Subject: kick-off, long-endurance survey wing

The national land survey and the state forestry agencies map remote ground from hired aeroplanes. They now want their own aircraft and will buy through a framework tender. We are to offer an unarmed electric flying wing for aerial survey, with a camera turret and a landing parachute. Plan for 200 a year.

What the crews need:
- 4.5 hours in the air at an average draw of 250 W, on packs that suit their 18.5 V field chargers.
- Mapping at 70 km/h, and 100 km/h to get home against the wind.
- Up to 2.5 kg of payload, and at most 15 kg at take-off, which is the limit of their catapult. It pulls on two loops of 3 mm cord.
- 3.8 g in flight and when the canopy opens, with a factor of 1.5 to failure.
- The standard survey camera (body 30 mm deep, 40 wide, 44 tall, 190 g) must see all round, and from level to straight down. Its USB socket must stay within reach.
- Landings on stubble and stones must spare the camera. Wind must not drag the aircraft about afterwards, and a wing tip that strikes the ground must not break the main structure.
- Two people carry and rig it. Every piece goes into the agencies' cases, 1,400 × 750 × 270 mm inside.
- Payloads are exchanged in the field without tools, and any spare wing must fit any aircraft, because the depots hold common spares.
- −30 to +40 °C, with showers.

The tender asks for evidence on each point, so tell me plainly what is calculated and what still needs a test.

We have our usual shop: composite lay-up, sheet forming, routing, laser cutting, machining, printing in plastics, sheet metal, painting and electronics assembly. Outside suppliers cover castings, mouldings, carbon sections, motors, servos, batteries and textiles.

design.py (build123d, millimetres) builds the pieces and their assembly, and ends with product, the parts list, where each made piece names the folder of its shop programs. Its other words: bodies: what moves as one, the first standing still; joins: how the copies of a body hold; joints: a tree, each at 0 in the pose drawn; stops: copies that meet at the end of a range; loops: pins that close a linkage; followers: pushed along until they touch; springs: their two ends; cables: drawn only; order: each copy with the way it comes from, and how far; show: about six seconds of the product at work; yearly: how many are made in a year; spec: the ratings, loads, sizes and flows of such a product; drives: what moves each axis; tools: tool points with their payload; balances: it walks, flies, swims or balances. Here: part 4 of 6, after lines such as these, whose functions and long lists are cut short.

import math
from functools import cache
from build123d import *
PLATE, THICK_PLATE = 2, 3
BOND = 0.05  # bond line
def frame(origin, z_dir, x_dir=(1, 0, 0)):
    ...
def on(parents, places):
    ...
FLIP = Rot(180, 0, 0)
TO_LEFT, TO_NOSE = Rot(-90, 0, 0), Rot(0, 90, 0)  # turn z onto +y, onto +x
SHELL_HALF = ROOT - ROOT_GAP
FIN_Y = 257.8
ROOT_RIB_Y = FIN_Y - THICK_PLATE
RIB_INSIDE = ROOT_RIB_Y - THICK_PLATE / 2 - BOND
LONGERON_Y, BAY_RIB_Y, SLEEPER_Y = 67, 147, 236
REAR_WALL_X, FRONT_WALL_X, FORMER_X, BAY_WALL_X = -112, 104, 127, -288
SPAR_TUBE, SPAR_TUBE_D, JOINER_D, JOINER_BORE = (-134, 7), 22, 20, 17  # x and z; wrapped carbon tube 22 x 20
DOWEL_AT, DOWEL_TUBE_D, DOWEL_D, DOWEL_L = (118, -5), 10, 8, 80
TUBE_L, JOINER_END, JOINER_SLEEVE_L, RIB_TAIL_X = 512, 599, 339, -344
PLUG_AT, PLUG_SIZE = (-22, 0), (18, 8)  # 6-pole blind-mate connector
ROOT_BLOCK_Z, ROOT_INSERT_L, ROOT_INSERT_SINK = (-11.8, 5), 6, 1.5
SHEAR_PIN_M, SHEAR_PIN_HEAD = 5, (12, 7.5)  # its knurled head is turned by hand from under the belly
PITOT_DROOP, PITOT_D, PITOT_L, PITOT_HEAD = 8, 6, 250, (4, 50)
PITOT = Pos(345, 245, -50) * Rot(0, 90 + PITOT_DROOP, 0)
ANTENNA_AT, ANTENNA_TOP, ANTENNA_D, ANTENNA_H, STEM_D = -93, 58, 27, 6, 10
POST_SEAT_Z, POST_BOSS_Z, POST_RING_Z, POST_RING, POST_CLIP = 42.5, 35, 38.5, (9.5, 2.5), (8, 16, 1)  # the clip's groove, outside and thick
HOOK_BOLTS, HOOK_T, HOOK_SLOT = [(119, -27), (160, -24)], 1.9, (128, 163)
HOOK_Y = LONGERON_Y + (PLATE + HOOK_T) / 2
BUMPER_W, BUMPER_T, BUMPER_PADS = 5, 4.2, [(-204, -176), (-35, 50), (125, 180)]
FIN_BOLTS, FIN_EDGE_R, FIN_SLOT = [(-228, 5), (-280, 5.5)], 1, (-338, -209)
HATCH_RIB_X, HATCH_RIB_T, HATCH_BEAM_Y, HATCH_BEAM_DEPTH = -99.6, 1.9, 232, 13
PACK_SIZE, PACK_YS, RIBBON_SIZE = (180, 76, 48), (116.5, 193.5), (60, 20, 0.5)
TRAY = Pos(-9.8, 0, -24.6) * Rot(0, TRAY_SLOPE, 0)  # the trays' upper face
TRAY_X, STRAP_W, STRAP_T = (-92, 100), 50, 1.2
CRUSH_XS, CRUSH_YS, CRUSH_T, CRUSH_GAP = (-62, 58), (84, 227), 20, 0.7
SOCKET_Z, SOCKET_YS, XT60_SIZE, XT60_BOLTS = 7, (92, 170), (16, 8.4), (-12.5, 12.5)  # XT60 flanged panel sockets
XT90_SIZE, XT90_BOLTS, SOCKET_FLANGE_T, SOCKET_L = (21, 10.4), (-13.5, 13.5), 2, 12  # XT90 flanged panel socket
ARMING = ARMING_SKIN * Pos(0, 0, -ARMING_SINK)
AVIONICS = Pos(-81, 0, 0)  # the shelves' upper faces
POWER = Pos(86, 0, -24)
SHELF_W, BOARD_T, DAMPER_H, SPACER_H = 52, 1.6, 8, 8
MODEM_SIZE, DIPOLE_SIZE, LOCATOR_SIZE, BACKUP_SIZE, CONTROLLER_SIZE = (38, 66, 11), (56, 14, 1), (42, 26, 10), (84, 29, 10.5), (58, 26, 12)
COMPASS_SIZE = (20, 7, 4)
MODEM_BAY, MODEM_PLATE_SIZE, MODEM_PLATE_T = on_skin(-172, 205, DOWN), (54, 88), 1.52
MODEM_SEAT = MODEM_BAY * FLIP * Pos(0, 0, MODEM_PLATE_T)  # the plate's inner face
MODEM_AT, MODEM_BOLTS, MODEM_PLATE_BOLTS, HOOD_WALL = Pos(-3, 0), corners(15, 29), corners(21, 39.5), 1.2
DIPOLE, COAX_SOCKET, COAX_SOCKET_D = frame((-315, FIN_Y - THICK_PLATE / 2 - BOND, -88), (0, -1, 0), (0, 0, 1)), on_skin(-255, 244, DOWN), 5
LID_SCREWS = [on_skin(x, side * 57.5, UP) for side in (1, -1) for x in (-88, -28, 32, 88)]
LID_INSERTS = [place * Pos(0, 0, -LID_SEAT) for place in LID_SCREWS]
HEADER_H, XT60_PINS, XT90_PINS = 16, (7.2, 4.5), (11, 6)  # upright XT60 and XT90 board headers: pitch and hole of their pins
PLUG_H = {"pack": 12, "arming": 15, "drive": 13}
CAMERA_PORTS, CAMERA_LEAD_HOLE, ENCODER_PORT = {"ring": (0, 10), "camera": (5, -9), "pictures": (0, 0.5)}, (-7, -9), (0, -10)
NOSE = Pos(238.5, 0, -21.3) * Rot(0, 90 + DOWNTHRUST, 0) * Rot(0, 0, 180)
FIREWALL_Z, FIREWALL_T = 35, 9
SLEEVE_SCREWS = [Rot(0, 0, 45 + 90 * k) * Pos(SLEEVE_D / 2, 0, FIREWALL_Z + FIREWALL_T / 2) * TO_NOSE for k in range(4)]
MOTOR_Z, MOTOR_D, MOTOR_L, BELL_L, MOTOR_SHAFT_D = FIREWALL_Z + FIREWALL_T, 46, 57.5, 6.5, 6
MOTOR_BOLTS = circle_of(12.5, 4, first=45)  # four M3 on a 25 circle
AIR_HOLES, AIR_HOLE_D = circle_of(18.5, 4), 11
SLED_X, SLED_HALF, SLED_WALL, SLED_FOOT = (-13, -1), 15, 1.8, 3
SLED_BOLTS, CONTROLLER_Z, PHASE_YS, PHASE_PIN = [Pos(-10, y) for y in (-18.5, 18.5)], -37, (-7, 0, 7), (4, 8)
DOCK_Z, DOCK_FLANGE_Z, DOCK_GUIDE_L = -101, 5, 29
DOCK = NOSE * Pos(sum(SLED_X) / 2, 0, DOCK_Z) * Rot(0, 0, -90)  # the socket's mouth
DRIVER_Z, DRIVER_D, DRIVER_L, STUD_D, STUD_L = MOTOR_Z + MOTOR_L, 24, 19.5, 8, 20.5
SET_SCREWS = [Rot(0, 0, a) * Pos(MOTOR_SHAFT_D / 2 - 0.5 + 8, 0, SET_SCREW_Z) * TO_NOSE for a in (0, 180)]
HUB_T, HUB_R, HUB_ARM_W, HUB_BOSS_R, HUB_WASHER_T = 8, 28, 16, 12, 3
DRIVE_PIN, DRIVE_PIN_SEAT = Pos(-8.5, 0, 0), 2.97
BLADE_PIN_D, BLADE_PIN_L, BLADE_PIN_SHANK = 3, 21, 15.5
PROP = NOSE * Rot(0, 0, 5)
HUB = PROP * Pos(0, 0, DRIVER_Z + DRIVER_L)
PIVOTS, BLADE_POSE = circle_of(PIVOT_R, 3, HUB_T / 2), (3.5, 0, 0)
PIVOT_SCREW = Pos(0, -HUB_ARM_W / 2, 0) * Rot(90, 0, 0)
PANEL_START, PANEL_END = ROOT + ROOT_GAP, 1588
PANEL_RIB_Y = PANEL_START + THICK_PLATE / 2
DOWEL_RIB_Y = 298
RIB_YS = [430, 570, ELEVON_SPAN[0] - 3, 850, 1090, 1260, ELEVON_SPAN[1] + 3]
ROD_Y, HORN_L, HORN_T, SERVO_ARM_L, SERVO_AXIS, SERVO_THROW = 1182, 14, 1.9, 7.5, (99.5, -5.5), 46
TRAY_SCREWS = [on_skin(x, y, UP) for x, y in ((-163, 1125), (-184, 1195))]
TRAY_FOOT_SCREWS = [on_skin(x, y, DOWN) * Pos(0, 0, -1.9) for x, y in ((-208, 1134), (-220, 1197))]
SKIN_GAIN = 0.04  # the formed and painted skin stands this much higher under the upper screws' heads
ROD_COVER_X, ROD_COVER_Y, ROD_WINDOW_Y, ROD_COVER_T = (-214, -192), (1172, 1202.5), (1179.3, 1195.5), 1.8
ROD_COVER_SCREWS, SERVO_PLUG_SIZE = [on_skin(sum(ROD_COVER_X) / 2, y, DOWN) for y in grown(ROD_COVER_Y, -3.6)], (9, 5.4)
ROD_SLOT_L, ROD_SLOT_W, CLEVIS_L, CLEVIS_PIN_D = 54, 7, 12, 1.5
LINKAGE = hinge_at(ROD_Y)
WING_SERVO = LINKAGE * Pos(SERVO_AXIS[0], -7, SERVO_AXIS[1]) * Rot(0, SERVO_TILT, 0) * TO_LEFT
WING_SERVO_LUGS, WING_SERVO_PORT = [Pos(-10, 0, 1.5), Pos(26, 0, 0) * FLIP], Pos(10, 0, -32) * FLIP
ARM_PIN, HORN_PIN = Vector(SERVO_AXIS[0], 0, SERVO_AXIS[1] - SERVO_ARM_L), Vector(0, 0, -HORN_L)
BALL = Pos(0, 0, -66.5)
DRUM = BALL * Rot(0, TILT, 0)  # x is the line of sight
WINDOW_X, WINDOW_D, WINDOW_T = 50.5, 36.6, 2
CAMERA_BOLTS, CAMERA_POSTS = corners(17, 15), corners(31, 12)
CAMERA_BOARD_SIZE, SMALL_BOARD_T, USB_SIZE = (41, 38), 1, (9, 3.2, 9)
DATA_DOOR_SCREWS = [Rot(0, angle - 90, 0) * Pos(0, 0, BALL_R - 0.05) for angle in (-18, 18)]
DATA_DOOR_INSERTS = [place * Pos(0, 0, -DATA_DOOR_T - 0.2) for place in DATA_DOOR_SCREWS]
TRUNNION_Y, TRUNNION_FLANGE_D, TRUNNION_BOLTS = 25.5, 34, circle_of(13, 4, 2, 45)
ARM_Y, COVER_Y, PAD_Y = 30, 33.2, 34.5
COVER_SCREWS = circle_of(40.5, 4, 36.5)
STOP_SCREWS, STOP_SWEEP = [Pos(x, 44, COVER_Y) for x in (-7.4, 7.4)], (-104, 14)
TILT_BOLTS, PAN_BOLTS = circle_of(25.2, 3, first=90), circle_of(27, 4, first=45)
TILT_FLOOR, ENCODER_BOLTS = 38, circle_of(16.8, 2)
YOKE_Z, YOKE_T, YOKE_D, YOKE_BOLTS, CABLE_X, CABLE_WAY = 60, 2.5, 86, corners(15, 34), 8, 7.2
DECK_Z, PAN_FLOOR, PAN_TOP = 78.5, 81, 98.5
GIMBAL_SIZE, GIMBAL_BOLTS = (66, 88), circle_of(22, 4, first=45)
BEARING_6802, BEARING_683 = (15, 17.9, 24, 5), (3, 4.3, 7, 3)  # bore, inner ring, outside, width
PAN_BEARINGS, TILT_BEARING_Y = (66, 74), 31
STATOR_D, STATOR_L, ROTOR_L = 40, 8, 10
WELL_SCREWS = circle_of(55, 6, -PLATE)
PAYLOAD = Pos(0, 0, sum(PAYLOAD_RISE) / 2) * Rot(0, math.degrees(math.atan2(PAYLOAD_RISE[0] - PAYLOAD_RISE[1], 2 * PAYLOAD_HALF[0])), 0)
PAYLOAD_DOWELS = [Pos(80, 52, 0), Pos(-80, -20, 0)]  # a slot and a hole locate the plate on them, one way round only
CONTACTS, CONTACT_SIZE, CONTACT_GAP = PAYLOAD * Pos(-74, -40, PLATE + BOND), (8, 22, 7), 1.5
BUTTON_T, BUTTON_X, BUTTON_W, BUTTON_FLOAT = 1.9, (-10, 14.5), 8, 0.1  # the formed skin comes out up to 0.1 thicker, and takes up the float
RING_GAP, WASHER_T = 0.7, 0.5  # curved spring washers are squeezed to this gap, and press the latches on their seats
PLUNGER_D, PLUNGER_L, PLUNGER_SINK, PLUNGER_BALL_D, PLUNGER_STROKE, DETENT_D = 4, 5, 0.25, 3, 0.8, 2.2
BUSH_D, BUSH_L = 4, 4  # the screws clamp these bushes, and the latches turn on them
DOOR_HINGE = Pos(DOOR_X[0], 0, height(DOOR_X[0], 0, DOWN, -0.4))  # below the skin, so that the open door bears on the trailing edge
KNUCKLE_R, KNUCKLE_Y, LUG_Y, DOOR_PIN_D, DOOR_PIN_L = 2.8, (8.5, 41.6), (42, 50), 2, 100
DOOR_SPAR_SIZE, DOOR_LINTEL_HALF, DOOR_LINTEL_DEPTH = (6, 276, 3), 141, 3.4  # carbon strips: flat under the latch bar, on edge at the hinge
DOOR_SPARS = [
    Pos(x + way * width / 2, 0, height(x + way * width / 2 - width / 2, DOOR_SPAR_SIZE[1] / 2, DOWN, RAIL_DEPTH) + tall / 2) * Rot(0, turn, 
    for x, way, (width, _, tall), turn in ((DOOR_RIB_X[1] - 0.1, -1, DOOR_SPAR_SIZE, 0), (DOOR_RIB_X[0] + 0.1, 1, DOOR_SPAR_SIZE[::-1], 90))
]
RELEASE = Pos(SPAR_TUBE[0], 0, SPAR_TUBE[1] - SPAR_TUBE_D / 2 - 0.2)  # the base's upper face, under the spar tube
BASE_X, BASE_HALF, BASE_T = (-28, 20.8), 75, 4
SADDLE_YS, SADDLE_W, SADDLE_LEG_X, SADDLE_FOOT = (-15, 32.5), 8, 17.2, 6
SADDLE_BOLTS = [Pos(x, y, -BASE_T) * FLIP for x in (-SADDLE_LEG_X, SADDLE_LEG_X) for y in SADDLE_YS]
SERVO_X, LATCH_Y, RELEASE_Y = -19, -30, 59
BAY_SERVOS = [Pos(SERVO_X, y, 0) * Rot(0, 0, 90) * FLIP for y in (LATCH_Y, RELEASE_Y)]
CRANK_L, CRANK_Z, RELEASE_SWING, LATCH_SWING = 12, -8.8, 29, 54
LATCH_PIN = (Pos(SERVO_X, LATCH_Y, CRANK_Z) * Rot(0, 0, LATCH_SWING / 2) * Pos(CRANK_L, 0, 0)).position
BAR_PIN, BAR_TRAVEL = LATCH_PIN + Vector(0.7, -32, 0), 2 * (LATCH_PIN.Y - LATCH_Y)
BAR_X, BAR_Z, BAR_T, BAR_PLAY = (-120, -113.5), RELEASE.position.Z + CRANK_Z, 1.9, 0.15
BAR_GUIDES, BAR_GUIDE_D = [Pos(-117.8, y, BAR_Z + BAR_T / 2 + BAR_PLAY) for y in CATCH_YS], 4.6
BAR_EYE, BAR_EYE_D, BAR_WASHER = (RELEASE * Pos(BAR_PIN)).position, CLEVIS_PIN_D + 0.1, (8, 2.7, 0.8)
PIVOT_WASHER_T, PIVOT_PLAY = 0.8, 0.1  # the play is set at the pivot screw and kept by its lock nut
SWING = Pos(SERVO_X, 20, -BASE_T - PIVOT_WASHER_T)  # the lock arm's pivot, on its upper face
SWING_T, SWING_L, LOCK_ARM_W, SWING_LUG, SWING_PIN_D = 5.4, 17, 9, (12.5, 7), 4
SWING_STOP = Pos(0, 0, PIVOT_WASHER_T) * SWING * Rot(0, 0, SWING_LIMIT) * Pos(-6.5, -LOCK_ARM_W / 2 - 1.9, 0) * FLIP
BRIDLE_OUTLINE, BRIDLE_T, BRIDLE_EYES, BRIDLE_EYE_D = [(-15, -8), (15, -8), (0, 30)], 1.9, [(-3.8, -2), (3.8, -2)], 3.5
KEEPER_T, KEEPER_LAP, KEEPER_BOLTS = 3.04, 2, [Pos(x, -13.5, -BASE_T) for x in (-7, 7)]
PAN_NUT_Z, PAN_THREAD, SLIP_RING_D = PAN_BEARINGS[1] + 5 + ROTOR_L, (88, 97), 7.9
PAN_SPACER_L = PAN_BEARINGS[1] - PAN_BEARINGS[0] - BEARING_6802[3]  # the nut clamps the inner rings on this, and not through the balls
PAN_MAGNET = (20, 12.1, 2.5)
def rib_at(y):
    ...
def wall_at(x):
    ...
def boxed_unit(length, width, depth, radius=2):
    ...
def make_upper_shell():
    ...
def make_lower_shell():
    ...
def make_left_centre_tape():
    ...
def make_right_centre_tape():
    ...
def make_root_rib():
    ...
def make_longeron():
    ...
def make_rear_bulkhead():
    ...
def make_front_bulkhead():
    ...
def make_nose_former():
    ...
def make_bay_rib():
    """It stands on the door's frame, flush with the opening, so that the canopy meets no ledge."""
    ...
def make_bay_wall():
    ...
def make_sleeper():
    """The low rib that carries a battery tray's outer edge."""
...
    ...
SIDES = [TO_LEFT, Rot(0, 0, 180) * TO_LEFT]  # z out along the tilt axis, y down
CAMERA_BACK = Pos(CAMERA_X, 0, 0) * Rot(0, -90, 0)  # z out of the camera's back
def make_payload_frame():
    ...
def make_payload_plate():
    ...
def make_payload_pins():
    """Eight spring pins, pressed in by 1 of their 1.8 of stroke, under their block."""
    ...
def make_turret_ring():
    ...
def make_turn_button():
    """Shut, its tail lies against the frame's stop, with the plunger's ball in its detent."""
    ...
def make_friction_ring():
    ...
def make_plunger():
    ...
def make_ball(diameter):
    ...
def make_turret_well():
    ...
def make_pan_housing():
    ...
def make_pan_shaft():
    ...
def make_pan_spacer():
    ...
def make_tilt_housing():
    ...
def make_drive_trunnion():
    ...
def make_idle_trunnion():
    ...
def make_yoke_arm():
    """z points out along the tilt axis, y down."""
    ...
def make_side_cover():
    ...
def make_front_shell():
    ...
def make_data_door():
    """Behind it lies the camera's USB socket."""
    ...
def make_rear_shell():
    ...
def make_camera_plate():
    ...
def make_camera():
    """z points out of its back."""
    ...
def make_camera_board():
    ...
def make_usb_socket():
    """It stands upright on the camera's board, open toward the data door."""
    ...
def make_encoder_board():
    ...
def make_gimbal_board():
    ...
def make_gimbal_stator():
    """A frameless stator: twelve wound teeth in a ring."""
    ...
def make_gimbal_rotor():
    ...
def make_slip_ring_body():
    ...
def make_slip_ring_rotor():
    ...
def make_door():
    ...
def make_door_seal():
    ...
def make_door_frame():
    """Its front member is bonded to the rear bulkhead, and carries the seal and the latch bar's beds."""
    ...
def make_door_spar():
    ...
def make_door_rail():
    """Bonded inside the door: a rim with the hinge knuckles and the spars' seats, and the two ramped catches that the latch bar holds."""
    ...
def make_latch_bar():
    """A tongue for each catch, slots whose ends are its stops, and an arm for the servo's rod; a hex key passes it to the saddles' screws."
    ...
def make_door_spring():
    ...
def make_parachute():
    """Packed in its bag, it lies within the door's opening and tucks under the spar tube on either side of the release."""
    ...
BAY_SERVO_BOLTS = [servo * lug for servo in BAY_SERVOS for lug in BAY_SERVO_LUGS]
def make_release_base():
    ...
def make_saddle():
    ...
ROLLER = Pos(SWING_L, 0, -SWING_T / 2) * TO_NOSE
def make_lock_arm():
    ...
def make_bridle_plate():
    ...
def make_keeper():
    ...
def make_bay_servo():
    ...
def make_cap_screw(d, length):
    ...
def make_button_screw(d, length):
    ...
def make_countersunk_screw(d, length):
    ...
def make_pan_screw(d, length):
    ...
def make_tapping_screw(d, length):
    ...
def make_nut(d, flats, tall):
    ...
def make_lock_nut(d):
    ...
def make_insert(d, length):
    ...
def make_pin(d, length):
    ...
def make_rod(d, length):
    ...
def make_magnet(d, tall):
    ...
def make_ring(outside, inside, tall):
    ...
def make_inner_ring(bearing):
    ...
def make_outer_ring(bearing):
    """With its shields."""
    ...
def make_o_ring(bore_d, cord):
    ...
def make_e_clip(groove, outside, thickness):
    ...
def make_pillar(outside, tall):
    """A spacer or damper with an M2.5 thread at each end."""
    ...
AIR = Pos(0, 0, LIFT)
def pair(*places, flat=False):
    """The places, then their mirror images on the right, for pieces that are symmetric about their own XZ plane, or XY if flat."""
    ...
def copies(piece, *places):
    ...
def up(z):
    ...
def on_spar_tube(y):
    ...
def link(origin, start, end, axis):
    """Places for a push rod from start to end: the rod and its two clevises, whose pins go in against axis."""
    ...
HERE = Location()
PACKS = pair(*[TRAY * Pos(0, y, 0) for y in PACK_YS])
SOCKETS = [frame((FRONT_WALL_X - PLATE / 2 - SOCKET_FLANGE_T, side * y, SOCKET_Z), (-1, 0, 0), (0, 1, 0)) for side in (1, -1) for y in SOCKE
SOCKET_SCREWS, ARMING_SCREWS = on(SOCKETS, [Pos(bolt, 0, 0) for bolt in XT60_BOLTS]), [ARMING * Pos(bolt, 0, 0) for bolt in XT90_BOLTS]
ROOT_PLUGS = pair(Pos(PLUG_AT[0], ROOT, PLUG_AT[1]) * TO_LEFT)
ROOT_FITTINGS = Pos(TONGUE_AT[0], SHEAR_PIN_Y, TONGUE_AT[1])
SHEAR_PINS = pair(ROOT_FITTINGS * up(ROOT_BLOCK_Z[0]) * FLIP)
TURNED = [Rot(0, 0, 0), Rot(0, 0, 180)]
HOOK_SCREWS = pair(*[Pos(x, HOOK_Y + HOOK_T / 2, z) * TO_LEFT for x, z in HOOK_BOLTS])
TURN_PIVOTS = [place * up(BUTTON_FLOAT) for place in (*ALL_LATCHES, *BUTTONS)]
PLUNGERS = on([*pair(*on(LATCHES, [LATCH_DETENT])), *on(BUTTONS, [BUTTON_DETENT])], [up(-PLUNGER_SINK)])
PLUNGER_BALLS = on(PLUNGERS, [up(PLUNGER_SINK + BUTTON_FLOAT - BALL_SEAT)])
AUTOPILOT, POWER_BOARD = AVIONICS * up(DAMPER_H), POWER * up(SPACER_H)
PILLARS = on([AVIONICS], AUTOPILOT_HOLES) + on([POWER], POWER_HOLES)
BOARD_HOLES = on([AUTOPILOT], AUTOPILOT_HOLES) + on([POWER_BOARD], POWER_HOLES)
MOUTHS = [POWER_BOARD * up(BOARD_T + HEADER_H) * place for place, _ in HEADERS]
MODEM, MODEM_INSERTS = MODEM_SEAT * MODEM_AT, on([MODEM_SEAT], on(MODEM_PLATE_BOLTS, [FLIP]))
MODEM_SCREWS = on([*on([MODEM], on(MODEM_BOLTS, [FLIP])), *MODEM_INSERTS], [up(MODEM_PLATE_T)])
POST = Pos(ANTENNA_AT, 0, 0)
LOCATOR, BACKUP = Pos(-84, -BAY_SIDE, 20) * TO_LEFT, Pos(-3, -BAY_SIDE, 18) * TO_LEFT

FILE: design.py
COMPASS = Pos(-303, -RIB_INSIDE, 5.9) * TO_LEFT  # 390 from the turret's magnets, whose field is under 2 microtesla there
CONTROLLER = NOSE * Pos(SLED_X[0] + SLED_WALL + BOND, 0, CONTROLLER_Z) * TO_NOSE
DOCK_SCREWS = [DOCK * Pos(bolt, 0, 0) for bolt in XT90_BOLTS]
DRIVE_PLUG_SCREWS, SLED_SCREWS = on(DOCK_SCREWS, [up(DOCK_FLANGE_Z) * FLIP]), on([NOSE * up(FIREWALL_Z - SLED_FOOT)], on(SLED_BOLTS, [FLIP]))
MOTOR, DRIVER = NOSE * up(MOTOR_Z), PROP * up(DRIVER_Z)
BLADES = [HUB * pivot * Rot(0, pose, 0) for pivot, pose in zip(PIVOTS, BLADE_POSE)]
BLADE_SCREWS = on([HUB], [pivot * PIVOT_SCREW for pivot in PIVOTS])
ELEVON_ROD, ELEVON_CLEVISES = link(LINKAGE, ARM_PIN, HORN_PIN, (0, 1, 0))
ELEVON_ROD_L = round((ARM_PIN - HORN_PIN).length - 2 * (CLEVIS_L - 5))
ROD_SLEEVE_L = ELEVON_ROD_L - 16
WING_ARMS = pair(LINKAGE * frame((SERVO_AXIS[0], 0, SERVO_AXIS[1]), (0, 1, 0), (0, 0, -1)))
BAY_ARMS = [RELEASE * Pos(SERVO_X, y, CRANK_Z) * Rot(0, 0, turn) * FLIP for y, turn in ((LATCH_Y, LATCH_SWING / 2), (RELEASE_Y, 0))]
CRANK_PIN, LOCK_PIN = Vector(SERVO_X + CRANK_L, RELEASE_Y, CRANK_Z), Vector(SERVO_X + SWING_LUG[0], SWING.position.Y + SWING_LUG[1], CRANK_Z)
RELEASE_ROD, RELEASE_CLEVISES = link(RELEASE, CRANK_PIN, LOCK_PIN, (0, 0, -1))
RELEASE_ROD_L = round((CRANK_PIN - LOCK_PIN).length - 2 * (CLEVIS_L - 5))
LATCH_ROD, LATCH_CLEVISES = link(RELEASE, LATCH_PIN, BAR_PIN, (0, 0, -1))
LATCH_ROD_L = round((LATCH_PIN - BAR_PIN).length - 2 * (CLEVIS_L - 5))
CLEVISES = [*pair(*ELEVON_CLEVISES, flat=True), *RELEASE_CLEVISES, *LATCH_CLEVISES]
ROD_COVER_INSERTS = pair(*on(ROD_COVER_SCREWS, [up(-ROD_COVER_T - BOND)]))
LOCK, SHIM_T = RELEASE * SWING, 0.3
ARMS, TRUNNIONS = on([BALL], SIDES), on([DRUM], [side * up(TRUNNION_Y) for side in SIDES])
CAMERA, GIMBAL = DRUM * CAMERA_BACK, BALL * up(PAN_TOP)
TURRET_BEARINGS = [*(BALL * up(z) for z in PAN_BEARINGS), *(arm * up(TILT_BEARING_Y) for arm in ARMS)]

if __name__ == "__main__":
    assembly = Compound(children=[
        AIR * make_lower_shell(),  # Lower shell-1
        AIR * make_upper_shell(),  # Upper shell-1
        AIR * make_left_centre_tape(),  # Left centre tape-1
        AIR * make_right_centre_tape(),  # Right centre tape-1
        AIR * make_lid(),  # Lid-1
        AIR * make_lid_frame(),  # Lid frame-1
        AIR * make_lid_seal(),  # Lid seal-1
        *copies(make_insert(2.5, 4), *LID_INSERTS),  # Lid insert
        *copies(make_countersunk_screw(2.5, 6), *LID_SCREWS),  # Lid screw
        *copies(make_root_rib(), *pair(rib_at(ROOT_RIB_Y), flat=True)),  # Root rib
        *copies(make_longeron(), *pair(rib_at(LONGERON_Y), flat=True)),  # Longeron
        *copies(make_bay_rib(), *pair(rib_at(BAY_RIB_Y), flat=True)),  # Bay rib
        *copies(make_sleeper(), *pair(rib_at(SLEEPER_Y), flat=True)),  # Sleeper
        *copies(make_front_bulkhead(), *pair(wall_at(FRONT_WALL_X), flat=True)),  # Front bulkhead
        AIR * wall_at(REAR_WALL_X) * make_rear_bulkhead(),  # Rear bulkhead-1
        AIR * wall_at(FORMER_X) * make_nose_former(),  # Nose former-1
        AIR * wall_at(BAY_WALL_X) * make_bay_wall(),  # Bay wall-1
        AIR * on_spar_tube(-TUBE_L / 2) * make_carbon_tube(SPAR_TUBE_D, JOINER_D, TUBE_L),  # Spar tube-1
        AIR * Pos(DOWEL_AT[0], -TUBE_L / 2, DOWEL_AT[1]) * TO_LEFT * make_carbon_tube(DOWEL_TUBE_D, DOWEL_D + 0.1, TUBE_L),  # Dowel tube-1
        *copies(make_fin(), *pair(rib_at(FIN_Y), flat=True)),  # Fin
        *copies(make_fin_nut_plate(), *pair(rib_at(RIB_INSIDE - 1.5), flat=True)),  # Fin nut plate
        *copies(make_button_screw(3, 10), *pair(*[Pos(x, FIN_Y + THICK_PLATE / 2, z) * TO_LEFT for x, z in FIN_BOLTS])),  # Fin screw
        *copies(make_bumper(), *pair(rib_at(SHELL_HALF - BUMPER_W / 2), flat=True)),  # Bumper
        *copies(make_launch_hook(), *pair(rib_at(HOOK_Y), flat=True)),  # Launch hook
        *copies(make_button_screw(3, 10), *HOOK_SCREWS),  # Hook screw
        *copies(make_lock_nut(3), *on(HOOK_SCREWS, [up(-HOOK_T - PLATE) * FLIP])),  # Hook nut
        *copies(make_root_block(), ROOT_FITTINGS, pair(ROOT_FITTINGS)[1] * TURNED[1]),  # Root block
        *copies(make_insert(SHEAR_PIN_M, ROOT_INSERT_L), *on(SHEAR_PINS, [up(-ROOT_INSERT_SINK)])),  # Root insert
        *copies(make_shear_pin(), *SHEAR_PINS),  # Shear pin
        *copies(make_socket(PLUG_SIZE, 12), *ROOT_PLUGS),  # Wing socket
        AIR * make_left_hatch(),  # Left hatch-1
        AIR * make_right_hatch(),  # Right hatch-1
        AIR * make_left_hatch_frame(),  # Left hatch frame-1
        AIR * make_right_hatch_frame(),  # Right hatch frame-1
        AIR * make_left_hatch_seal(),  # Left hatch seal-1
        AIR * make_right_hatch_seal(),  # Right hatch seal-1
        AIR * make_left_hatch_tongue(),  # Left hatch tongue-1
        AIR * make_right_hatch_tongue(),  # Right hatch tongue-1
        *copies(make_hatch_rib(), *pair(wall_at(HATCH_RIB_X), flat=True)),  # Hatch rib
        *copies(make_rear_crush_pad(), *pair(crush_place(CRUSH_XS[0]), flat=True)),  # Rear crush pad
        *copies(make_front_crush_pad(), *pair(crush_place(CRUSH_XS[1]), flat=True)),  # Front crush pad
        *copies(make_hatch_latch(), *TURN_PIVOTS[:4]),  # Hatch latch
        *copies(make_turn_button(), *on(TURN_PIVOTS[4:], [up(BUTTON_T / 2)])),  # Turn button
        *copies(make_ring(BUSH_D, 3, BUSH_L), *on(TURN_PIVOTS, [up(BUTTON_T + RING_GAP - BUSH_L)])),  # Latch bush
        *copies(make_friction_ring(), *on(TURN_PIVOTS, [up(BUTTON_T)])),  # Friction ring
        *copies(make_ring(7, 3.2, WASHER_T), *on(TURN_PIVOTS, [up(BUTTON_T + RING_GAP)])),  # Latch washer
        *copies(make_tapping_screw(2.9, 13), *on(TURN_PIVOTS, [up(BUTTON_T + RING_GAP + WASHER_T)])),  # Latch screw
        *copies(make_plunger(), *PLUNGERS),  # Plunger
        *copies(make_ball(PLUNGER_BALL_D), *PLUNGER_BALLS),  # Plunger ball
        *copies(make_battery_tray(), *pair(TRAY * up(-THICK_PLATE / 2), flat=True)),  # Battery tray
        *copies(make_battery_stop(), *pair(TRAY * up(THICK_PLATE / 2 + BOND), flat=True)),  # Battery stop
        *copies(make_battery(), *PACKS),  # Battery
        *copies(make_pull_ribbon(), *PACKS),  # Pull ribbon
        *copies(make_battery_strap(), TRAY, TRAY * TURNED[1]),  # Battery strap
        *copies(make_battery_pad(), *pair(wall_at(REAR_WALL_X + PLATE / 2 + 5) * Pos(sum(PACK_YS) / 2, 0, 0), flat=True)),  # Battery pad
        *copies(make_socket(XT60_SIZE, SOCKET_L, XT60_BOLTS), *SOCKETS),  # Power socket
        *copies(make_button_screw(2.5, 8), *SOCKET_SCREWS),  # Socket screw
        *copies(make_lock_nut(2.5), *on(SOCKET_SCREWS, [up(-SOCKET_FLANGE_T - PLATE) * FLIP])),  # Socket nut
        AIR * make_arming_well(),  # Arming well-1
        AIR * ARMING * make_socket(XT90_SIZE, SOCKET_L, XT90_BOLTS),  # Arming socket-1
        *copies(make_tapping_screw(2.2, 6.5), *ARMING_SCREWS),  # Arming screw
        *copies(make_plug(XT60_SIZE, 9), *SOCKETS),  # Battery plug
        AIR * ARMING * make_plug(XT90_SIZE, 13),  # Arming plug-1
        *copies(make_shelf(), AVIONICS * up(-PLATE / 2), POWER * up(-PLATE / 2)),  # Shelf
        *copies(make_pillar(7, DAMPER_H), *PILLARS[:4]),  # Damper
        *copies(make_pillar(5, SPACER_H), *PILLARS[4:]),  # Spacer
        AIR * AUTOPILOT * make_autopilot_board(),  # Autopilot board-1
        AIR * POWER_BOARD * make_power_board(),  # Power board-1
        *copies(make_button_screw(2.5, 5), *on(PILLARS, [up(-PLATE) * FLIP])),  # Shelf screw
        *copies(make_button_screw(2.5, 5), *on(BOARD_HOLES, [up(BOARD_T)])),  # Board screw
        *copies(make_header(XT60_SIZE, XT60_PINS), *MOUTHS[:4]),  # Pack header
        AIR * MOUTHS[4] * make_header(XT90_SIZE, XT90_PINS),  # Arming header-1
        AIR * MOUTHS[5] * make_header(XT90_SIZE, XT90_PINS),  # Drive header-1
        *copies(make_plug(XT60_SIZE, PLUG_H["pack"]), *MOUTHS[:4]),  # Pack lead plug
        AIR * MOUTHS[4] * make_plug(XT90_SIZE, PLUG_H["arming"]),  # Arming lead plug-1
        AIR * MOUTHS[5] * make_plug(XT90_SIZE, PLUG_H["drive"]),  # Drive lead plug-1
        AIR * make_modem_hood(),  # Modem hood-1
        *copies(make_insert(2.5, 4), *MODEM_INSERTS),  # Modem insert
        AIR * MODEM_SEAT * up(-MODEM_PLATE_T / 2) * make_modem_plate(),  # Modem plate-1
        AIR * MODEM * make_modem(),  # Modem-1
        *copies(make_button_screw(2.5, 5), *MODEM_SCREWS),  # Modem screw
        *copies(boxed_unit(*DIPOLE_SIZE), *pair(DIPOLE)),  # Modem antenna
        *copies(make_antenna_socket(), *pair(COAX_SOCKET)),  # Antenna socket
        *copies(make_antenna_plug(), *pair(COAX_SOCKET)),  # Antenna plug
        AIR * LOCATOR * boxed_unit(*LOCATOR_SIZE),  # Locator-1
        AIR * BACKUP * boxed_unit(*BACKUP_SIZE),  # Backup battery-1
        AIR * COMPASS * boxed_unit(*COMPASS_SIZE, 1),  # Compass-1
        AIR * POST * make_antenna_post(),  # Antenna post-1
        AIR * POST * make_antenna_cap(),  # Antenna cap-1
        AIR * POST * up(ANTENNA_TOP - ANTENNA_H + 1) * boxed_unit(15, 15, 4, 1),  # Satellite antenna-1
        AIR * POST * up(POST_RING_Z) * make_o_ring(*POST_RING),  # Post ring-1
        AIR * POST * up(POST_BOSS_Z - POST_CLIP[2] - BOND) * make_e_clip(*POST_CLIP),  # Post clip-1
        AIR * PITOT * make_pitot(),  # Pitot-1
        AIR * make_nose_stub(),  # Nose stub-1
        AIR * make_air_outlet(),  # Air outlet-1
        AIR * DOCK * make_socket(XT90_SIZE, SOCKET_L, XT90_BOLTS),  # Drive socket-1
        AIR * DOCK * make_drive_plug(),  # Drive plug-1
        *copies(make_tapping_screw(2.2, 6.5), *DOCK_SCREWS, *DRIVE_PLUG_SCREWS),  # Dock screw
        AIR * NOSE * make_sled(),  # Sled-1
        *copies(make_button_screw(2.5, 8), *SLED_SCREWS),  # Sled screw
        AIR * CONTROLLER * make_motor_controller(),  # Motor controller-1
        *copies(make_phase_plug(), *on([CONTROLLER], PHASE_SOCKETS)),  # Phase plug
        AIR * NOSE * make_nose_sleeve(),  # Nose sleeve-1
        AIR * NOSE * up(FIREWALL_Z) * make_firewall(),  # Firewall-1
        AIR * NOSE * up(FIREWALL_Z) * AIR_HOLES[2] * make_cable_bush(),  # Motor lead bush-1
        *copies(make_button_screw(3, 6), *on([NOSE], SLEEVE_SCREWS)),  # Sleeve screw
        AIR * MOTOR * make_motor_stator(),  # Motor stator-1
        AIR * PROP * up(MOTOR_Z) * make_motor_can(),  # Motor can-1
        AIR * PROP * up(MOTOR_Z) * make_motor_bell(),  # Motor bell-1
        *copies(make_cap_screw(3, 14), *on([NOSE * up(FIREWALL_Z)], [bolt * FLIP for bolt in MOTOR_BOLTS])),  # Motor screw
        AIR * DRIVER * make_propeller_driver(),  # Propeller driver-1
        *copies(make_rod(4, 8), *on([DRIVER], SET_SCREWS)),  # Set screw
        AIR * HUB * DRIVE_PIN * up(-3.5) * make_pin(3, 10),  # Drive pin-1
        AIR * HUB * make_hub(),  # Hub-1
        AIR * HUB * up(HUB_T) * make_hub_washer(),  # Hub washer-1
        AIR * HUB * up(HUB_T + HUB_WASHER_T) * make_lock_nut(STUD_D),  # Propeller nut-1
        *copies(make_blade(), *BLADES),  # Blade
        *copies(make_button_screw(BLADE_PIN_D, BLADE_PIN_L), *BLADE_SCREWS),  # Blade screw
        *copies(make_lock_nut(BLADE_PIN_D), *on(BLADE_SCREWS, [up(-HUB_ARM_W) * FLIP])),  # Blade nut
        AIR * make_left_upper_skin(),  # Left upper skin-1
        AIR * make_right_upper_skin(),  # Right upper skin-1
        AIR * make_left_lower_skin(),  # Left lower skin-1
        AIR * make_right_lower_skin(),  # Right lower skin-1
        AIR * make_left_tip(),  # Left tip-1
        AIR * make_right_tip(),  # Right tip-1
        AIR * make_left_light(),  # Left light-1
        AIR * make_right_light(),  # Right light-1
        *copies(make_spar(), *pair(SPAR, flat=True)),  # Spar
        AIR * make_left_upper_cap(),  # Left upper cap-1
        AIR * make_right_upper_cap(),  # Right upper cap-1
        AIR * make_left_lower_cap(),  # Left lower cap-1
        AIR * make_right_lower_cap(),  # Right lower cap-1
        AIR * make_left_nose_tape(),  # Left nose tape-1
        AIR * make_right_nose_tape(),  # Right nose tape-1
        *copies(make_front_stringer(), *pair(FRONT_STRINGER, flat=True)),  # Front stringer
        *copies(make_rear_stringer(), *pair(REAR_STRINGER, flat=True)),  # Rear stringer
        *copies(make_lower_stringer(), *pair(REAR_STRINGER, flat=True)),  # Lower stringer
        *copies(make_rear_web(), *pair(REAR_WEB, flat=True)),  # Rear web
        *copies(make_panel_root_rib(), *pair(rib_at(PANEL_RIB_Y), flat=True)),  # Panel root rib
        *copies(make_dowel_rib(), *pair(rib_at(DOWEL_RIB_Y), flat=True)),  # Dowel rib
        *copies(make_rib(1), *pair(rib_at(RIB_YS[0]), flat=True)),  # Rib A
        *copies(make_rib(2), *pair(rib_at(RIB_YS[1]), flat=True)),  # Rib B
        *copies(make_rib(3), *pair(rib_at(RIB_YS[2]), flat=True)),  # Rib C
        *copies(make_rib(4), *pair(rib_at(RIB_YS[3]), flat=True)),  # Rib D
        *copies(make_rib(5), *pair(rib_at(RIB_YS[4]), flat=True)),  # Rib E
        *copies(make_rib(6), *pair(rib_at(RIB_YS[5]), flat=True)),  # Rib F
        *copies(make_rib(7), *pair(rib_at(RIB_YS[6]), flat=True)),  # Rib G
        *copies(make_carbon_tube(SPAR_TUBE_D, JOINER_D, JOINER_SLEEVE_L), *pair(on_spar_tube(PANEL_START + 0.5))),  # Joiner sleeve
        *copies(make_carbon_tube(JOINER_D - 0.1, JOINER_BORE, JOINER_END), *pair(on_spar_tube(0.3))),  # Joiner
        *copies(make_pin(DOWEL_D, DOWEL_L), *pair(Pos(DOWEL_AT[0], DOWEL_RIB_Y + 4 - DOWEL_L, DOWEL_AT[1]) * TO_LEFT)),  # Dowel
        *copies(make_retaining_tongue(), *pair(ROOT_FITTINGS, flat=True)),  # Retaining tongue
        *copies(make_plug(PLUG_SIZE, 10, -0.05), *ROOT_PLUGS),  # Wing plug
        AIR * make_left_elevon_top(),  # Left elevon top-1
        AIR * make_right_elevon_top(),  # Right elevon top-1
        AIR * make_left_elevon_bottom(),  # Left elevon bottom-1
        AIR * make_right_elevon_bottom(),  # Right elevon bottom-1
        AIR * make_left_hinge_tape(),  # Left hinge tape-1
        AIR * make_right_hinge_tape(),  # Right hinge tape-1
        *copies(make_elevon_web(), *pair(ELEVON_WEB, flat=True)),  # Elevon web
        *copies(make_inner_elevon_rib(), *pair(rib_at(ELEVON_RIB_YS[0]), flat=True)),  # Inner elevon rib
        *copies(make_outer_elevon_rib(), *pair(rib_at(ELEVON_RIB_YS[1]), flat=True)),  # Outer elevon rib
        *copies(make_horn(), *pair(HORN, flat=True)),  # Horn
        AIR * make_left_servo_tray(),  # Left servo tray-1
        AIR * make_right_servo_tray(),  # Right servo tray-1
        AIR * make_left_servo_frame(),  # Left servo frame-1

        AIR * make_right_servo_frame(),  # Right servo frame-1
        *copies(make_tapping_screw(2.2, 9.5), *pair(*on(TRAY_SCREWS, [up(SKIN_GAIN)]), *TRAY_FOOT_SCREWS)),  # Tray screw
        AIR * make_left_rod_cover(),  # Left rod cover-1
        AIR * make_right_rod_cover(),  # Right rod cover-1
        *copies(make_insert(2.5, 4), *ROD_COVER_INSERTS),  # Rod cover insert
        *copies(make_countersunk_screw(2.5, 6), *pair(*ROD_COVER_SCREWS)),  # Rod cover screw
        *copies(make_wing_servo(), *pair(WING_SERVO)),  # Wing servo
        *copies(make_plug(SERVO_PLUG_SIZE, 5), *pair(WING_SERVO * WING_SERVO_PORT)),  # Servo plug
        *copies(make_servo_output(), *WING_ARMS),  # Wing servo output
        *copies(make_tapping_screw(2.2, 6.5), *pair(*on([WING_SERVO], WING_SERVO_LUGS))),  # Wing servo screw
        *copies(make_servo_arm(SERVO_ARM_L, SERVO_ARM_L), *WING_ARMS),  # Wing servo arm
        *copies(make_rod(2, ELEVON_ROD_L), *pair(ELEVON_ROD)),  # Elevon rod
        *copies(make_ring(3, 2.1, ROD_SLEEVE_L), *pair(ELEVON_ROD * up(-(ELEVON_ROD_L + ROD_SLEEVE_L) / 2))),  # Rod sleeve
        *copies(make_clevis(), *CLEVISES),  # Clevis
        *copies(make_clevis_pin(), *CLEVISES),  # Clevis pin
        *copies(make_nut(2, 4, 1.6), *on(CLEVISES, [Pos(CLEVIS_L, 0, 0) * TO_NOSE * Rot(0, 0, 30)])),  # Rod nut
        *copies(make_button_screw(2.5, 5), *on([*WING_ARMS, *BAY_ARMS], [up(1)])),  # Arm screw
        AIR * make_door(),  # Parachute door-1
        AIR * make_door_frame(),  # Door frame-1
        AIR * make_door_rail(),  # Door rail-1
        *copies(make_door_spar(), *DOOR_SPARS),  # Door spar
        AIR * make_door_seal(),  # Door seal-1
        AIR * up(BAR_Z) * make_latch_bar(),  # Latch bar-1
        *copies(make_ring(*BAR_WASHER), *BAR_GUIDES),  # Bar washer
        *copies(make_tapping_screw(2.2, 6.5), *on(BAR_GUIDES, [up(BAR_WASHER[2])])),  # Bar screw
        AIR * LATCH_ROD * make_rod(2, LATCH_ROD_L),  # Latch rod-1
        AIR * make_door_spring(),  # Door spring-1
        AIR * DOOR_HINGE * TO_LEFT * up(-DOOR_PIN_L / 2) * make_pin(DOOR_PIN_D, DOOR_PIN_L),  # Door pin-1
        AIR * make_parachute(),  # Parachute-1
        AIR * RELEASE * make_release_base(),  # Release base-1
        *copies(make_saddle(), *[RELEASE * Pos(0, y + SADDLE_W / 2, 0) * Rot(90, 0, 0) for y in SADDLE_YS]),  # Saddle
        *copies(make_button_screw(3, 10), *on([RELEASE], SADDLE_BOLTS)),  # Saddle screw
        *copies(make_bay_servo(), *on([RELEASE], BAY_SERVOS)),  # Bay servo
        *copies(make_servo_output(), *BAY_ARMS),  # Bay servo output
        *copies(make_cap_screw(2, 6), *on([RELEASE], BAY_SERVO_BOLTS)),  # Bay servo screw
        AIR * BAY_ARMS[0] * make_servo_arm(CRANK_L, CRANK_L),  # Latch arm-1
        AIR * BAY_ARMS[1] * make_servo_arm(CRANK_L, CRANK_L),  # Release crank-1
        AIR * RELEASE_ROD * make_rod(2, RELEASE_ROD_L),  # Release rod-1
        AIR * LOCK * make_lock_arm(),  # Lock arm-1
        AIR * LOCK * make_ring(9, 4.3, PIVOT_WASHER_T),  # Pivot washer-1
        AIR * LOCK * up(-SWING_T - PIVOT_PLAY) * FLIP * make_button_screw(SWING_PIN_D, 16),  # Pivot screw-1
        AIR * LOCK * up(PIVOT_WASHER_T + BASE_T) * make_lock_nut(SWING_PIN_D),  # Pivot nut-1
        AIR * RELEASE * SWING_STOP * make_cap_screw(2, 4),  # Arm stop-1
        AIR * LOCK * ROLLER * up(SHIM_T) * make_inner_ring(BEARING_683),  # Roller inner ring-1
        AIR * LOCK * ROLLER * up(SHIM_T) * make_outer_ring(BEARING_683),  # Roller outer ring-1
        *copies(make_ring(4.3, 3.1, SHIM_T), LOCK * ROLLER, LOCK * ROLLER * up(SHIM_T + 3)),  # Roller shim
        AIR * LOCK * ROLLER * up(3 + 2 * SHIM_T) * make_button_screw(3, 8),  # Roller screw-1
        AIR * RELEASE * up(BRIDLE_T / 2 - BASE_T) * make_bridle_plate(),  # Bridle plate-1
        AIR * RELEASE * up(-BASE_T - KEEPER_T / 2) * make_keeper(),  # Keeper-1
        *copies(make_button_screw(3, 8), *on([RELEASE], [bolt * up(-KEEPER_T) * FLIP for bolt in KEEPER_BOLTS])),  # Keeper screw
        AIR * make_payload_frame(),  # Payload frame-1
        *copies(make_pin(3, 6), *on([PAYLOAD], PAYLOAD_DOWELS)),  # Payload dowel
        AIR * PAYLOAD * up(PLATE / 2) * make_payload_plate(),  # Payload plate-1
        AIR * CONTACTS * boxed_unit(*CONTACT_SIZE, 1),  # Payload pads-1
        AIR * CONTACTS * up(CONTACT_SIZE[2] + CONTACT_GAP) * make_payload_pins(),  # Payload pins-1
        AIR * PAYLOAD * up(-PLATE / 2) * make_turret_ring(),  # Turret ring-1
        AIR * BALL * make_turret_well(),  # Turret well-1
        *copies(make_tapping_screw(2.2, 9.5), *on([PAYLOAD], [screw * FLIP for screw in WELL_SCREWS])),  # Well screw
        AIR * BALL * make_pan_housing(),  # Pan housing-1
        *copies(make_tapping_screw(2.2, 6.5), *on([BALL * up(DECK_Z + 2)], PAN_BOLTS)),  # Pan housing screw
        AIR * BALL * make_pan_shaft(),  # Pan shaft-1
        AIR * BALL * up(PAN_BEARINGS[1] - PAN_SPACER_L) * make_pan_spacer(),  # Pan spacer-1
        AIR * BALL * up(YOKE_Z + 1.5) * make_ring(8.3, 7.3, 15),  # Shaft liner-1
        *copies(make_inner_ring(BEARING_6802), *TURRET_BEARINGS),  # Bearing inner ring
        *copies(make_outer_ring(BEARING_6802), *TURRET_BEARINGS),  # Bearing outer ring
        *copies(make_gimbal_stator(), BALL * up(PAN_FLOOR), ARMS[0] * up(TILT_FLOOR)),  # Gimbal stator
        *copies(make_gimbal_rotor(), BALL * up(PAN_NUT_Z - ROTOR_L), ARMS[0] * up(TILT_BEARING_Y + 5)),  # Gimbal rotor
        AIR * BALL * up(PAN_NUT_Z) * make_nut(12, 18, 6),  # Pan nut-1
        AIR * BALL * up(PAN_NUT_Z + 6) * make_ring(*PAN_MAGNET),  # Pan magnet-1
        AIR * GIMBAL * make_gimbal_board(),  # Gimbal board-1
        *copies(make_cap_screw(2, 5), *on([GIMBAL * up(BOARD_T)], GIMBAL_BOLTS)),  # Gimbal board screw
        AIR * GIMBAL * up(BOARD_T) * make_slip_ring_body(),  # Slip ring body-1
        AIR * GIMBAL * up(BOARD_T) * make_slip_ring_rotor(),  # Slip ring rotor-1
        *copies(make_yoke_arm(), *ARMS),  # Yoke arm
        *copies(make_tapping_screw(2.2, 9.5), *on([BALL * up(YOKE_Z + YOKE_T)], YOKE_BOLTS)),  # Yoke screw
        *copies(make_tilt_housing(), *ARMS),  # Tilt housing
        *copies(make_tapping_screw(2.2, 6.5), *on(ARMS, [up(PAD_Y + 2) * bolt for bolt in TILT_BOLTS])),  # Tilt housing screw
        *copies(make_side_cover(), *ARMS),  # Side cover
        *copies(make_insert(2, 3), *on(ARMS, [up(COVER_Y - screw.position.Z) * screw for screw in COVER_SCREWS])),  # Cover insert
        *copies(make_pan_screw(2, 6), *on(ARMS, COVER_SCREWS)),  # Cover screw
        *copies(make_tapping_screw(2.2, 6.5), *on(ARMS, STOP_SCREWS)),  # Stop screw
        AIR * ARMS[1] * up(TILT_FLOOR) * make_encoder_board(),  # Encoder board-1
        *copies(make_cap_screw(2, 4), *on([ARMS[1] * up(TILT_FLOOR + SMALL_BOARD_T)], ENCODER_BOLTS)),  # Encoder screw
        AIR * TRUNNIONS[0] * make_drive_trunnion(),  # Drive trunnion-1
        AIR * TRUNNIONS[1] * make_idle_trunnion(),  # Idle trunnion-1
        AIR * TRUNNIONS[1] * up(9.5) * make_magnet(6, 2.5),  # Tilt magnet-1
        *copies(make_tapping_screw(2.2, 6.5), *on(TRUNNIONS, TRUNNION_BOLTS)),  # Trunnion screw
        AIR * DRUM * make_front_shell(),  # Front shell-1
        AIR * DRUM * make_rear_shell(),  # Rear shell-1
        AIR * DRUM * make_data_door(),  # Data door-1
        *copies(make_insert(2.5, 4), *on([DRUM], DATA_DOOR_INSERTS)),  # Data door insert
        *copies(make_countersunk_screw(2.5, 6), *on([DRUM], DATA_DOOR_SCREWS)),  # Data door screw
        AIR * DRUM * Pos(WINDOW_X + WINDOW_T, 0, 0) * TO_NOSE * make_rod(WINDOW_D, WINDOW_T),  # Window-1
        AIR * CAMERA * make_camera(),  # Camera-1
        AIR * CAMERA * up(PLATE / 2) * make_camera_plate(),  # Camera plate-1
        AIR * CAMERA * up(PLATE) * make_camera_board(),  # Camera board-1
        AIR * CAMERA * Pos(*CAMERA_PORTS["pictures"], PLATE + SMALL_BOARD_T) * make_usb_socket(),  # USB socket-1
        *copies(make_cap_screw(2, 8), *on([CAMERA * up(PLATE + SMALL_BOARD_T)], CAMERA_BOLTS)),  # Camera screw
        *copies(make_tapping_screw(2.2, 6.5), *on([CAMERA], [post * FLIP for post in CAMERA_POSTS])),  # Camera plate screw
    ])


# ================================================================ the product
def spot(place, *offset):
    """A point of a place, in the floor's frame."""
    return [round(value, 3) for value in (AIR * place * Pos(*offset or (0, 0, 0))).position]


def way(place, direction=(0, 0, 1)):
    return [round(value, 6) for value in (place * Pos(*direction)).position - place.position]


def named(piece, *numbers):
    return [f"{piece}-{number}" for number in numbers]


def counted(piece, last, first=1):
    return named(piece, *range(first, last + 1))


def made(material, finish, *names):
    return {name: {"folder": name.lower().replace(" ", "_"), "material": material, "finish": finish} for name in names}


def standard(size, *names, finish="stainless steel"):
    return {name: {"bought": size, "finish": finish} for name in names}


def unit(what, finish, material, grams, *threads):
    return {"bought": what, "finish": finish, "material": material, "grams": grams, **({"threads": list(threads)} if threads else {})}


def thread(d, pitch, place, depth, male=False):
    return {"male": male, "d": d, "pitch": pitch, "from": list(place.position), "to": list((place * up(-depth)).position)}


def handed(*names):
    return [f"{hand} {name}" for name in names for hand in ("Left", "Right")]


GREY, PALE, CARBON, NYLON, BLACK = "#a9a8aa paint", "#b9b8bd paint", "#26282a plastic", "#d8d8d4 plastic", "black plastic"
LAMINATE, ALLOY = "phenolic laminate", "aluminium 6061-T6"
RIBS = [f"Rib {letter}" for letter in "ABCDEFG"]
MOTOR_UNIT = "brushless outrunner motor 46 x 57, 440 rpm/V, 18.5 V, 70 A, 1300 W"
WING_SERVO_UNIT = "digital wing servo 30 x 10 x 35, metal gears 300:1, 6 V, 1.5 A, 1.0 N m, with a 3-pole socket"
BAY_SERVO_UNIT = "digital micro servo 23 x 12 x 25, metal gears, 6 V, 0.7 A, 0.45 N m"
GIMBAL_MOTOR_UNIT = "frameless brushless gimbal motor 40 x 8, 12 V, 14 ohm, 0.85 A, 0.1 N m"
SLIP_RING_UNIT = "capsule slip ring 7.9 mm, 14 ways, 1.5 A"
PLUNGER_UNIT = "ball spring plunger 4 x 5, 3 mm ball, 6 to 9 N"

PIECES = {
    **made("PC", GREY, "Lower shell", "Upper shell", "Parachute door", *handed("hatch", "upper skin", "lower skin", "elevon top", "elevon bottom")),
    **made(
        LAMINATE, CARBON, "Root rib", "Longeron", "Bay rib", "Sleeper", "Front bulkhead", "Rear bulkhead", "Nose former", "Bay wall", "Battery tray",
        "Battery stop", "Shelf"
    ),
    **made(
        LAMINATE, CARBON, "Spar", "Rear web", "Panel root rib", "Dowel rib", *RIBS, "Elevon web", "Inner elevon rib", "Outer elevon rib",
        "Front stringer", "Rear stringer", "Lower stringer", "Camera plate"
    ),
    **made(LAMINATE, PALE, "Fin"),
    **made(LAMINATE, GREY, "Payload plate", "Turret ring"),
    **made(
        "PA12", GREY, "Nose stub", "Antenna post", "Antenna cap", "Hatch latch", "Door frame", "Door rail", "Lid",
        *handed("tip", "servo tray", "rod cover")
    ),
    **made("PA12", "#8f8e91 paint", "Yoke arm", "Side cover", "Front shell", "Rear shell", "Data door"),
    **made(
        "PA12", NYLON, "Root block", "Lid frame", "Arming well", "Air outlet", "Payload frame", "Turret well", "Sled", "Modem hood",
        *handed("hatch frame", "hatch tongue", "servo frame")
    ),
    **made("rubber EPDM", "black rubber", "Bumper"),
    **made("foam", "dark grey foam", "Battery pad", "Rear crush pad", "Front crush pad"),
    **made("acetal (POM)", "orange plastic", "Shear pin"),
    **made(ALLOY, PALE, "Nose sleeve"),
    **made(ALLOY, "#a9a8aa anodised", "Modem plate"),
    **made(
        ALLOY, "aluminium", "Firewall", "Fin nut plate", "Retaining tongue", "Release base", "Saddle", "Lock arm", "Pan housing", "Pan shaft",
        "Pan spacer", "Tilt housing", "Drive trunnion", "Idle trunnion", "Keeper", "Hatch rib", "Latch bar"
    ),
    **made("aluminium 7075-T6", "aluminium", "Hub", "Bridle plate", "Horn"),
    **made(ALLOY, "#1b1b1d anodised", "Propeller driver", "Hub washer", "Turn button"),
    **made("stainless steel 304", "stainless steel", "Launch hook"),
    **made("FR4", "green", "Autopilot board", "Power board", "Gimbal board", "Encoder board", "Camera board"),
    **standard("ISO7380 M2.5x5", "Shelf screw", "Board screw", "Arm screw", "Modem screw"),
    **standard("ISO7380 M2.5x8", "Socket screw", "Sled screw"),
    **standard("ISO10642 M2.5x6", "Lid screw", "Data door screw", "Rod cover screw"),
    **standard("ISO7380 M3x6", "Sleeve screw"),
    **standard("ISO7380 M3x8", "Keeper screw", "Roller screw"),
    **standard("ISO7380 M3x10", "Fin screw", "Hook screw", "Saddle screw"),
    **standard("ISO7380 M4x16", "Pivot screw"),
    **standard("ISO7089 M4", "Pivot washer"),
    **standard("ISO7045 M2x6", "Cover screw"),
    **standard("INSERT M2x3", "Cover insert", finish="brass"),
    **standard("INSERT M2.5x4", "Lid insert", "Data door insert", "Modem insert", "Rod cover insert", finish="brass"),
    **standard(f"INSERT M{SHEAR_PIN_M}x{ROOT_INSERT_L}", "Root insert", finish="brass"),
    **standard("ISO4762 M2x4", "Encoder screw", "Arm stop"),
    **standard("ISO4762 M2x5", "Gimbal board screw"),
    **standard("ISO4762 M2x6", "Bay servo screw"),
    **standard("ISO4762 M2x8", "Camera screw"),
    **standard("ISO4762 M3x14", "Motor screw"),
    **standard("ISO4026 M4x8", "Set screw", finish="blackened steel"),
    **standard("ISO7089 M3", "Latch washer"),
    **standard("ISO4032 M2", "Rod nut"),
    **standard("ISO10511 M2.5", "Socket nut"),
    **standard("ISO10511 M3", "Hook nut", "Blade nut"),
    **standard("ISO10511 M4", "Pivot nut"),
    **standard("ISO7040 M8", "Propeller nut", finish="blackened steel"),
    **standard("ISO4035 M12x1", "Pan nut"),
    **standard(
        "TAPPING 2.2x6.5", "Arming screw", "Wing servo screw", "Pan housing screw", "Tilt housing screw", "Stop screw", "Trunnion screw",
        "Camera plate screw", "Dock screw", "Bar screw"
    ),
    **standard("TAPPING 2.2x9.5", "Tray screw", "Well screw", "Yoke screw"),
    **standard("TAPPING 2.9x13", "Latch screw"),
    **standard("ISO2338 3x6", "Payload dowel"),
    **standard("ISO2338 3x10", "Drive pin"),
    **standard(f"ISO2338 {DOOR_PIN_D}x{DOOR_PIN_L}", "Door pin"),
    **standard(f"ISO2338 {DOWEL_D}x{DOWEL_L}", "Dowel"),
    **standard(f"ROD M2x{ELEVON_ROD_L}", "Elevon rod"),
    **standard(f"ROD M2x{RELEASE_ROD_L}", "Release rod"),
    **standard(f"ROD M2x{LATCH_ROD_L}", "Latch rod"),
    **standard("ORING {}x{}".format(*POST_RING), "Post ring", finish="black rubber"),
    **standard(f"DIN6799 {POST_CLIP[0]}", "Post clip"),
    **standard("BEARING 6802", "Bearing inner ring", "Bearing outer ring"),
    **standard("BEARING 683", "Roller inner ring", "Roller outer ring"),
    **standard("MAGNET 6x2.5", "Tilt magnet"),
    "Spar tube": unit(f"carbon tube {SPAR_TUBE_D} x {JOINER_D} x {TUBE_L}", CARBON, "carbon fibre", 52),
    "Dowel tube": unit(f"carbon tube {DOWEL_TUBE_D} x {DOWEL_D + 0.1} x {TUBE_L}", CARBON, "carbon fibre", 22),
    "Joiner sleeve": unit(f"carbon tube {SPAR_TUBE_D} x {JOINER_D} x {JOINER_SLEEVE_L}", CARBON, "carbon fibre", 35),
    "Joiner": unit(
        f"ground carbon tube {JOINER_D - 0.1} x {JOINER_BORE} x {JOINER_END}, certified for 158 N m in bending", CARBON, "carbon fibre", 78
    ),
    "Battery": unit(
        "lithium-polymer pack 5S 18.5 V 16 Ah in a laminate case, with thermistor and protection board that cuts out at 40 A", "#39424c plastic", "ABS",
        1450
    ),
    "Pull ribbon": unit("self-adhesive pull ribbon 20 x 90", "red fabric", "fabric", 0.8),
    "Backup battery": unit("high-rate nickel-metal-hydride pack 9.6 V 400 mAh", "#39424c plastic", "ABS", 60),
    "Battery strap": unit(f"hook-and-loop cinch strap {STRAP_W} mm, doubled back through a ring, 2 kN", "black fabric", "fabric", 20),
    "Power socket": unit("XT60 flanged panel socket, 60 A", "yellow plastic", "PA6", 5),
    "Battery plug": unit("XT60 angled plug, 60 A", "yellow plastic", "PA6", 4),
    "Arming plug": unit("XT90 (2+2) bridged arming plug, 90 A and 5 A", "red plastic", "PA6", 9),
    "Arming socket": unit("XT90 (2+2) flanged panel socket, 90 A and 5 A", "yellow plastic", "PA6", 8),
    "Drive socket": unit("XT90 (2+2) flanged panel socket, 90 A and 5 A", "yellow plastic", "PA6", 8),
    "Drive plug": unit("XT90 (2+2) flanged blind-mate plug, 90 A and 5 A", "yellow plastic", "PA6", 8),
    "Pack lead plug": unit("XT60 angled female plug, 60 A", "yellow plastic", "PA6", 4),
    "Arming lead plug": unit("XT90 angled female plug, 90 A", "yellow plastic", "PA6", 8),
    "Drive lead plug": unit("XT90 male plug, 90 A", "yellow plastic", "PA6", 7),
    "Servo plug": unit("3-pole latching servo plug, 3 A", BLACK, "PA6", 0.5),
    "USB socket": unit("upright USB-C board socket", "stainless steel", "stainless steel", 1),
    "Payload pads": unit("8-pole block of gold contact pads, 3 A", BLACK, "PA6", 2),
    "Payload pins": unit("8-pole block of spring contact pins, 3 A, 0.6 N each", BLACK, "PA6", 2),
    "Phase plug": unit("4 mm bullet plug, 80 A", "gold", "brass", 1.5),
    "Antenna socket": unit("MMCX bulkhead jack, 50 ohm", "gold", "brass", 1),
    "Antenna plug": unit("MMCX plug, 50 ohm", "gold", "brass", 0.6),
    "Wing socket": unit("6-pole blind-mate socket, 10 A", "green plastic", "PA6", 3),
    "Wing plug": unit("6-pole blind-mate plug, 10 A", "green plastic", "PA6", 3),
    "Pack header": unit("XT60 upright male board header, 60 A", "yellow plastic", "brass", 3.5),
    "Arming header": unit("XT90 upright male board header, 90 A", "yellow plastic", "brass", 7),
    "Drive header": unit("XT90 upright female board header, 90 A", "yellow plastic", "brass", 7),
    "Damper": unit("rubber damper 7 x 8, M2.5 both ends", "black rubber", "steel", 1.2, thread(2.5, 0.45, up(DAMPER_H), DAMPER_H)),
    "Spacer": unit("threaded spacer M2.5 x 8", "brass", "brass", 1, thread(2.5, 0.45, up(SPACER_H), SPACER_H)),
    "Modem": unit(
        "radio modem for telemetry and video, with encoder and two antenna ports, 5 V 4 W", "aluminium", "aluminium", 45,
        *(thread(2.5, 0.45, bolt * FLIP, 5) for bolt in MODEM_BOLTS)
    ),
    "Modem antenna": unit("self-adhesive dipole antenna", "#b9b8bd plastic", "PET", 2),
    "Locator": unit("cellular locator 5 V 0.5 W", BLACK, "ABS", 22),
    "Compass": unit("I2C compass module 3.3 V", BLACK, "ABS", 1),
    "Satellite antenna": unit("ceramic GNSS patch antenna 15 x 15 x 4", "#d9c9a8 plastic", "ceramic", 5),
    "Pitot": unit(
        f"heated pitot-static tube on a boom {PITOT_D} x {PITOT_L}, 5 V 2 W with thermostat and thermal fuse", "stainless steel", "stainless steel", 20
    ),
    "Motor controller": unit("brushless speed controller 5S 80 A with soft start, brake, 70 A limit and 4 mm sockets", "blue plastic", "aluminium", 60),
    "Motor stator": unit(MOTOR_UNIT, "copper", "steel", 215, *(thread(3, 0.5, bolt * FLIP, 6) for bolt in MOTOR_BOLTS)),
    "Motor can": unit(MOTOR_UNIT, "#26222c paint", "steel", 105),
    "Motor bell": unit(MOTOR_UNIT, "gold", "aluminium", 40),
    "Blade": unit("folding carbon propeller blade 17 x 11, 8 mm root", "#3c3c3e plastic", "carbon fibre", 17),
    "Blade screw": unit(
        f"blade bolt M3 x {BLADE_PIN_L}, class 12.9, with a ground shank {BLADE_PIN_SHANK} long", "blackened steel", "steel", 1.3,
        thread(BLADE_PIN_D, 0.5, up(-BLADE_PIN_SHANK), BLADE_PIN_L - BLADE_PIN_SHANK, male=True)
    ),
    "Wing servo": unit(WING_SERVO_UNIT, "#b0302a paint", "aluminium", 25),
    "Wing servo output": unit(WING_SERVO_UNIT, "steel", "steel", 0.9, thread(2.5, 0.45, HERE, 5)),
    "Bay servo": unit(BAY_SERVO_UNIT, BLACK, "PA6", 17),
    "Bay servo output": unit(BAY_SERVO_UNIT, "steel", "steel", 0.9, thread(2.5, 0.45, HERE, 5)),
    "Wing servo arm": unit("splined servo arm 7.5 mm", "aluminium", "aluminium", 0.5),
    "Latch arm": unit("splined servo arm 12 mm", "aluminium", "aluminium", 0.6),
    "Release crank": unit("splined servo arm 12 mm", "aluminium", "aluminium", 0.6),
    "Clevis": unit("steel clevis M2", "zinc steel", "steel", 0.8, thread(2, 0.4, Pos(CLEVIS_L, 0, 0) * TO_NOSE, 5.5)),
    "Clevis pin": {**unit("clevis pin 1.5 with spring clip", "stainless steel", "stainless spring steel 301", 0.2), "flexible": True},
    "Door spar": unit("pultruded carbon strip {} x {} x {}".format(*sorted(DOOR_SPAR_SIZE)), CARBON, "carbon fibre", 7.7),
    "Bar washer": unit("large washer DIN 9021 M2.5", "stainless steel", "stainless steel", 0.3),
    "Motor lead bush": unit("open cable bush 11 x 7.6", BLACK, "PA6", 0.6),
    "Shaft liner": unit("nylon tube 8.3 x 7.3 x 15", "white plastic", "PA6", 0.2),
    "Latch bush": unit("plain spacer 4 x 3 x 4", "stainless steel", "stainless steel", 0.17),
    "Friction ring": unit("curved spring washer 4.3 x 9 x 0.25, 1.1 free, 30 N at 0.7", "stainless steel", "stainless spring steel 301", 0.1),
    "Plunger": unit(PLUNGER_UNIT, "stainless steel", "stainless steel", 0.27),
    "Plunger ball": unit(PLUNGER_UNIT, "stainless steel", "stainless steel", 0.11),
    "Rod sleeve": unit(f"carbon tube 3 x 2.1 x {ROD_SLEEVE_L}", CARBON, "carbon fibre", 0.4),
    "Roller shim": unit("shim washer 3.1 x 4.3 x 0.3", "stainless steel", "stainless steel", 0.02),
    "Door spring": {
        **unit("torsion spring 0.7 x 4.9, 20 coils, wound 190 degrees", "stainless steel", "stainless spring steel 301", 1), "flexible": True
    },
    "Parachute": unit("packed ripstop parachute 6 m2 with bridle ring and sprung pilot chute", "orange fabric", "fabric", 420),
    "Gimbal stator": unit(GIMBAL_MOTOR_UNIT, "copper", "steel", 36),
    "Gimbal rotor": unit(GIMBAL_MOTOR_UNIT, "steel", "steel", 14),
    "Pan magnet": unit("neodymium encoder ring 20 x 12 x 2.5, magnetised across", "nickel", "steel", 3.7),
    "Slip ring body": unit(SLIP_RING_UNIT, BLACK, "ABS", 3),
    "Slip ring rotor": unit(SLIP_RING_UNIT, BLACK, "ABS", 1),
    "Camera": unit(
        "survey camera module 24 MP APS-C with 20 mm lens, video output and USB, 12 V 4 W", BLACK, "aluminium", 190,
        *(thread(2, 0.4, bolt, 6) for bolt in CAMERA_BOLTS)
    ),
    "Window": unit("coated glass window 36.6 x 2", "clear", "glass", 5),
    "Left light": unit("red wing-tip navigation light 6 V 0.3 W", "#40282a plastic", "PC", 0.3),
    "Right light": unit("green wing-tip navigation light 6 V 0.3 W", "#2a3a30 plastic", "PC", 0.3),
